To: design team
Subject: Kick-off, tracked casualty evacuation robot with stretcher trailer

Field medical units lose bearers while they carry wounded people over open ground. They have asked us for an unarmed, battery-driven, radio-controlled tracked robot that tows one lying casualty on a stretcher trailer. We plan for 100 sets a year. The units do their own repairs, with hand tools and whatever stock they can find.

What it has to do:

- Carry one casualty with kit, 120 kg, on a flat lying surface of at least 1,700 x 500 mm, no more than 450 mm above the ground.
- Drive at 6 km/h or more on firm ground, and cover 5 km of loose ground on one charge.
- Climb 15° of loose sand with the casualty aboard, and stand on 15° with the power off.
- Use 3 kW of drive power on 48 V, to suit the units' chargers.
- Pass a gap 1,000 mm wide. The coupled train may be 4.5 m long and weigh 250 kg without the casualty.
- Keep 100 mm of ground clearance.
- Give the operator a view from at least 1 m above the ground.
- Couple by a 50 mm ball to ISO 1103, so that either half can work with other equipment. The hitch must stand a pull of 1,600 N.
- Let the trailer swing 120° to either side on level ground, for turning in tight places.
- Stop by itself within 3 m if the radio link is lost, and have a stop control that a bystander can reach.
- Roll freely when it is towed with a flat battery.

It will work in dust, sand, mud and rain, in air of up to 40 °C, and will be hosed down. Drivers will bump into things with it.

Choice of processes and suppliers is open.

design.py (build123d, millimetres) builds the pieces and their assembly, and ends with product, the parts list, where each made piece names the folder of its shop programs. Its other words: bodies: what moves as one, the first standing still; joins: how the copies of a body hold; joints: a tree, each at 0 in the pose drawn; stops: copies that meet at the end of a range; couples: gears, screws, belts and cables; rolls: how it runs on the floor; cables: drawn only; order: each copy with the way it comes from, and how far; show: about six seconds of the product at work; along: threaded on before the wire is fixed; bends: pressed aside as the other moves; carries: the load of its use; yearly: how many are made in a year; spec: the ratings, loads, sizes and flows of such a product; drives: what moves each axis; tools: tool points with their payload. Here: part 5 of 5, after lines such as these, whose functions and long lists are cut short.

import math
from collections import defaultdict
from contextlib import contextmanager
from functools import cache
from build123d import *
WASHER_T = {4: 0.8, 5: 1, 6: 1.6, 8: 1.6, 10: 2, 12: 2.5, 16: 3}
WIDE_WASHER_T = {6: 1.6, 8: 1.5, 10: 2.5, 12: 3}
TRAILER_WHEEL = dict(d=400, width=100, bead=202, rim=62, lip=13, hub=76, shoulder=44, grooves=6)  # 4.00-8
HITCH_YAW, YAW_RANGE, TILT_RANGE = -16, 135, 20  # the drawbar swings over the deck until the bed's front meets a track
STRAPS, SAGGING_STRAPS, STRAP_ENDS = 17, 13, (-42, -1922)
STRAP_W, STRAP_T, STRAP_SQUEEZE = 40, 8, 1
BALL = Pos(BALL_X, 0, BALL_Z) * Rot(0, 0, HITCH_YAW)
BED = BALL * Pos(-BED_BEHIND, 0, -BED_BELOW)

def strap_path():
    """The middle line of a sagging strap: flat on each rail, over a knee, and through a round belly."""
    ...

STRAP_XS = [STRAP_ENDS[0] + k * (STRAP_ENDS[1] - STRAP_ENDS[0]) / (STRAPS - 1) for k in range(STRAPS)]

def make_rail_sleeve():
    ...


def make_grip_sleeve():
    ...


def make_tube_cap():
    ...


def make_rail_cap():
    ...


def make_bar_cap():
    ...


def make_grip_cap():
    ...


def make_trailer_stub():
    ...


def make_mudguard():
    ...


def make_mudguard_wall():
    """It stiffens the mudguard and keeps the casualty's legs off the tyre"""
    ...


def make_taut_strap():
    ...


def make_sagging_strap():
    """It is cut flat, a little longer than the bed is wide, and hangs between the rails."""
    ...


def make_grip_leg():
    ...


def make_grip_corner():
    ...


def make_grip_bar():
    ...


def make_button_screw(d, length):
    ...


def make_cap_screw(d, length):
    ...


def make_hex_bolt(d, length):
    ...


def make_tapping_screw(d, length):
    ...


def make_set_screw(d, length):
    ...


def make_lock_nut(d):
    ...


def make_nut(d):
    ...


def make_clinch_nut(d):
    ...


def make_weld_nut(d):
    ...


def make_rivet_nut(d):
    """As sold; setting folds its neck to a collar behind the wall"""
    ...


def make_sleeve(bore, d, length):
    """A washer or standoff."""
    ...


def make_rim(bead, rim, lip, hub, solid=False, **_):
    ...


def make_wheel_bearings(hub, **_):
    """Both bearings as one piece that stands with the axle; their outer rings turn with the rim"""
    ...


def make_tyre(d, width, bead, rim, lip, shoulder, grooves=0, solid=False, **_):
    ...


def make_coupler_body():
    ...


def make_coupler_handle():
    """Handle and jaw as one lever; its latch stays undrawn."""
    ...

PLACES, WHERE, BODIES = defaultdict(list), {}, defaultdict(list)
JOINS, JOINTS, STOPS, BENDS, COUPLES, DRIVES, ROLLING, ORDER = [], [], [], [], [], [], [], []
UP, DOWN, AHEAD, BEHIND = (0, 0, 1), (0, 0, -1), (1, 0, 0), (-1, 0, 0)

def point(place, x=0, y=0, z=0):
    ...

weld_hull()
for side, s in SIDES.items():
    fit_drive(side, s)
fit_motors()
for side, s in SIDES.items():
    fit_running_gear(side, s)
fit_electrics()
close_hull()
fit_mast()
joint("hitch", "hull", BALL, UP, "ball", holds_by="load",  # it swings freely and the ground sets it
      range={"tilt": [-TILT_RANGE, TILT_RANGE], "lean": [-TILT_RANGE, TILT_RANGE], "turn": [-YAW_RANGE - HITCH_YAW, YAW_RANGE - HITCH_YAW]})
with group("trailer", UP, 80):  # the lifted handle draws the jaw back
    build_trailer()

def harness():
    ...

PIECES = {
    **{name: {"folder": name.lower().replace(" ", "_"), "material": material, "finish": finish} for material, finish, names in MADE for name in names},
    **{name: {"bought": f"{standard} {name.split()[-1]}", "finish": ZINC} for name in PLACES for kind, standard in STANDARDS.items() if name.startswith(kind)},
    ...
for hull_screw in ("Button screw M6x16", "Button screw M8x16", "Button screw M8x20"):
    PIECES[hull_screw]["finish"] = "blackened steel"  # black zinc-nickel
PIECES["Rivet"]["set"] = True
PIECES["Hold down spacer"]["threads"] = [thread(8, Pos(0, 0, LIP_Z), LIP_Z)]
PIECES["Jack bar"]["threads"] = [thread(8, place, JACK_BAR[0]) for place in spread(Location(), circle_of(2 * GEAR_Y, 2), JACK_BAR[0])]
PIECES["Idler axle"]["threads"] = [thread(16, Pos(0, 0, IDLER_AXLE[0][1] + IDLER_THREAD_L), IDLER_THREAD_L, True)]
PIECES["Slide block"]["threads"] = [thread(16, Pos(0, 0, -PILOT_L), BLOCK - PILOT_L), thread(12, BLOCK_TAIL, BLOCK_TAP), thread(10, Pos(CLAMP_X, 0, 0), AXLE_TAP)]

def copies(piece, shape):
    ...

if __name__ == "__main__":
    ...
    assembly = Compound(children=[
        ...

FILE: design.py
        *copies("Trailer stub", make_trailer_stub()),  # Trailer stub
        *copies("Bar cap", make_bar_cap()),  # Bar cap
        *copies("Tube cap", make_tube_cap()),  # Tube cap
        *copies("Rail cap", make_rail_cap()),  # Rail cap
        *copies("Rail sleeve", make_rail_sleeve()),  # Rail sleeve
        *copies("Mudguard wall", make_mudguard_wall()),  # Mudguard wall
        *copies("Mudguard", make_mudguard()),  # Mudguard
        *copies("Grip bar", make_grip_bar()),  # Grip bar
        *copies("Grip corner", make_grip_corner()),  # Grip corner
        *copies("Grip leg", make_grip_leg()),  # Grip leg
        *copies("Grip sleeve", make_grip_sleeve()),  # Grip sleeve
        *copies("Grip cap", make_grip_cap()),  # Grip cap
        *copies("Trailer tyre", make_tyre(**TRAILER_WHEEL)),  # Trailer tyre
        *copies("Trailer rim", make_rim(**TRAILER_WHEEL)),  # Trailer rim
        *copies("Trailer bearings", make_wheel_bearings(**TRAILER_WHEEL)),  # Trailer bearings
        *copies("Rivet nut M6", make_rivet_nut(6)),  # Rivet nut M6
        *copies("Sagging strap", make_sagging_strap()),  # Sagging strap
        *copies("Taut strap", make_taut_strap()),  # Taut strap
        *copies("Coupler body", make_coupler_body()),  # Coupler body
        *copies("Coupler handle", make_coupler_handle()),  # Coupler handle
        *copies("Button screw M10x25", make_button_screw(10, 25)),  # Button screw M10x25
        *copies("Button screw M10x30", make_button_screw(10, 30)),  # Button screw M10x30
        *copies("Button screw M10x45", make_button_screw(10, 45)),  # Button screw M10x45
        *copies("Button screw M3x6", make_button_screw(3, 6)),  # Button screw M3x6
        *copies("Button screw M4x10", make_button_screw(4, 10)),  # Button screw M4x10
        *copies("Button screw M4x14", make_button_screw(4, 14)),  # Button screw M4x14
        *copies("Button screw M6x16", make_button_screw(6, 16)),  # Button screw M6x16
        *copies("Button screw M6x20", make_button_screw(6, 20)),  # Button screw M6x20
        *copies("Button screw M6x25", make_button_screw(6, 25)),  # Button screw M6x25
        *copies("Button screw M8x16", make_button_screw(8, 16)),  # Button screw M8x16
        *copies("Button screw M8x20", make_button_screw(8, 20)),  # Button screw M8x20
        *copies("Cap screw M4x45", make_cap_screw(4, 45)),  # Cap screw M4x45
        *copies("Cap screw M4x50", make_cap_screw(4, 50)),  # Cap screw M4x50
        *copies("Cap screw M6x45", make_cap_screw(6, 45)),  # Cap screw M6x45
        *copies("Cap screw M8x20", make_cap_screw(8, 20)),  # Cap screw M8x20
        *copies("Cap screw M8x25", make_cap_screw(8, 25)),  # Cap screw M8x25
        *copies("Clinch nut M4", make_clinch_nut(4)),  # Clinch nut M4

        *copies("Hatch screw M6x16", make_button_screw(6, 16)),  # Hatch screw M6x16
        *copies("Hex bolt M10x25", make_hex_bolt(10, 25)),  # Hex bolt M10x25
        *copies("Hex bolt M10x35", make_hex_bolt(10, 35)),  # Hex bolt M10x35
        *copies("Hex bolt M12x80", make_hex_bolt(12, 80)),  # Hex bolt M12x80
        *copies("Hex bolt M12x25", make_hex_bolt(12, 25)),  # Hex bolt M12x25
        *copies("Hex bolt M12x90", make_hex_bolt(12, 90)),  # Hex bolt M12x90
        *copies("Hex bolt M6x16", make_hex_bolt(6, 16)),  # Hex bolt M6x16
        *copies("Hex bolt M6x25", make_hex_bolt(6, 25)),  # Hex bolt M6x25
        *copies("Hex bolt M6x70", make_hex_bolt(6, 70)),  # Hex bolt M6x70
        *copies("Hex bolt M8x25", make_hex_bolt(8, 25)),  # Hex bolt M8x25
        *copies("Hex bolt M8x35", make_hex_bolt(8, 35)),  # Hex bolt M8x35
        *copies("Lock nut M10", make_lock_nut(10)),  # Lock nut M10
        *copies("Lock nut M12", make_lock_nut(12)),  # Lock nut M12
        *copies("Lock nut M16", make_lock_nut(16)),  # Lock nut M16
        *copies("Lock nut M5", make_lock_nut(5)),  # Lock nut M5
        *copies("Lock nut M6", make_lock_nut(6)),  # Lock nut M6
        *copies("Lock nut M8", make_lock_nut(8)),  # Lock nut M8
        *copies("Nut M8", make_nut(8)),  # Nut M8
        *copies("Set screw M6x16", make_set_screw(6, 16)),  # Set screw M6x16
        *copies("Set screw M6x6", make_set_screw(6, 6)),  # Set screw M6x6
        *copies("Tapping screw 4.2x16", make_tapping_screw(4.2, 16)),  # Tapping screw 4.2x16
        *copies("Tapping screw 4.2x45", make_tapping_screw(4.2, 45)),  # Tapping screw 4.2x45
        *copies("Washer M10", make_sleeve(10.5, 20, WASHER_T[10])),  # Washer M10
        *copies("Washer M12", make_sleeve(13, 24, WASHER_T[12])),  # Washer M12
        *copies("Washer M16", make_sleeve(17, 30, WASHER_T[16])),  # Washer M16
        *copies("Washer M4", make_sleeve(4.3, 9, WASHER_T[4])),  # Washer M4
        *copies("Washer M5", make_sleeve(5.3, 10, WASHER_T[5])),  # Washer M5
        *copies("Washer M6", make_sleeve(6.4, 12, WASHER_T[6])),  # Washer M6
        *copies("Washer M8", make_sleeve(8.4, 16, WASHER_T[8])),  # Washer M8
        *copies("Weld nut M6", make_weld_nut(6)),  # Weld nut M6
        *copies("Weld nut M8", make_weld_nut(8)),  # Weld nut M8
        *copies("Wide washer M10", make_sleeve(10.5, 30, WIDE_WASHER_T[10])),  # Wide washer M10
        *copies("Wide washer M12", make_sleeve(13, 37, WIDE_WASHER_T[12])),  # Wide washer M12
        *copies("Wide washer M6", make_sleeve(6.4, 18, WIDE_WASHER_T[6])),  # Wide washer M6
        *copies("Wide washer M8", make_sleeve(8.4, 30, WIDE_WASHER_T[8])),  # Wide washer M8
    ])

product = {
    "name": "Tracked casualty evacuation robot with stretcher trailer",
    "yearly": 100,
    "pieces": PIECES,
    "bodies": BODIES,
    "joins": JOINS,
    "joints": JOINTS,
    "stops": STOPS,
    "bends": BENDS,
    "couples": COUPLES,
    "drives": DRIVES,
    "rolls": {"along": [1, 0, 0], "wheels": ROLLING, "driven_by": "left idler"},
    # 48 V, 140 A peak: battery, 150 A fuse, isolator, contactor, both controllers; back by the minus bar; 16 mm2 in silicone. The hull carries no current.
    # 48 V, 10 A: auxiliary fuse behind the isolator, to both converters and the precharge relay, whose resistor fills the controllers in a second before the contactor closes.
    # Each motor: its own controller, 70 A peak, by three 10 mm2 phases; Hall sensors and thermistor by a grey lead to the same controller, which derates a hot motor.
    # 24 V, 5 A: fused converter to the control board. Its switches drive the contactor (0.33 A, grey), the precharge relay (0.07 A, grey) and each brake (0.83 A, blue); the fan (0.28 A, grey) always runs.
    # Stop button: its own lead down the mast (black), in series with the release handle's switch (grey) and the delay relay on the board; the board also opens this circuit when the link is lost.
    # The controllers then slow the robot by 2 m/s2, and after a second the relay opens all four coils, whatever the processor does.
    # CAN (grey): the board commands each controller's speed and current limit, and reads back speed, current, heat and faults, and the battery's charge.
    # The controllers brake to a standstill before the brakes are set, and take the load before they open; the board cuts their current back when the tilt sensor shows the nose lifting.
    # 5 V, 0.5 A: the board's regulator, for its processor, the CAN chips, the tilt sensor (grey) and the receiver (black, up the mast).
    # 12 V, 3 A: fused converter up the mast (black) to the video transmitter, and on to the camera (yellow). Coaxial leads run to the three aerials.
    # Charging, 20 A: from the socket under the port cap to the battery's plug (black). Two Bowden cables (black) run from the release handle to the brakes.
    # Lugs with their boots, cable adjusters, ties every 150, the slack at the plugs and the panel seals of switches, gland and breather are left undrawn
    "cables": harness(),
    "order": ORDER,
    "tools": [{"on": "Sagging strap-7", "at": point(BED, STRAP_XS[6], 0, (strap_path() @ 0.5).Y + STRAP_T / 2), "payload_kg": 120}],
    "carries": [{"on": [f"Sagging strap-{k + 1}" for k in range(SAGGING_STRAPS)], "newtons": 1200}],
    "spec": {"grams": 190000, "volts": 48, "watts": 3000,  # the mass is an estimate: 150 kg for the tractor, 40 for the trailer
             "loads": [{"on": "Tow ball-1", "newtons": 1600, "way": list(BEHIND), "at": point(BALL)}, {"joint": "left drive", "newton_metres": 120}]},
    "show": [{"move": {"left drive": 540, "right drive": 540, "hitch.turn": -HITCH_YAW}, "seconds": 2, "steady": True},
             {"move": {"left drive": 810, "right drive": 810, "left bogie": 1, "right bogie": -1}, "seconds": 1, "steady": True},
             {"move": {"left drive": 1080, "right drive": 1260, "left bogie": -1, "right bogie": 1, "hitch.turn": -20}, "seconds": 1.5, "steady": True},
             {"move": {"left drive": 1440, "right drive": 1440, "left bogie": 0, "right bogie": 0, "hitch.turn": 0}, "seconds": 1.5}],
}
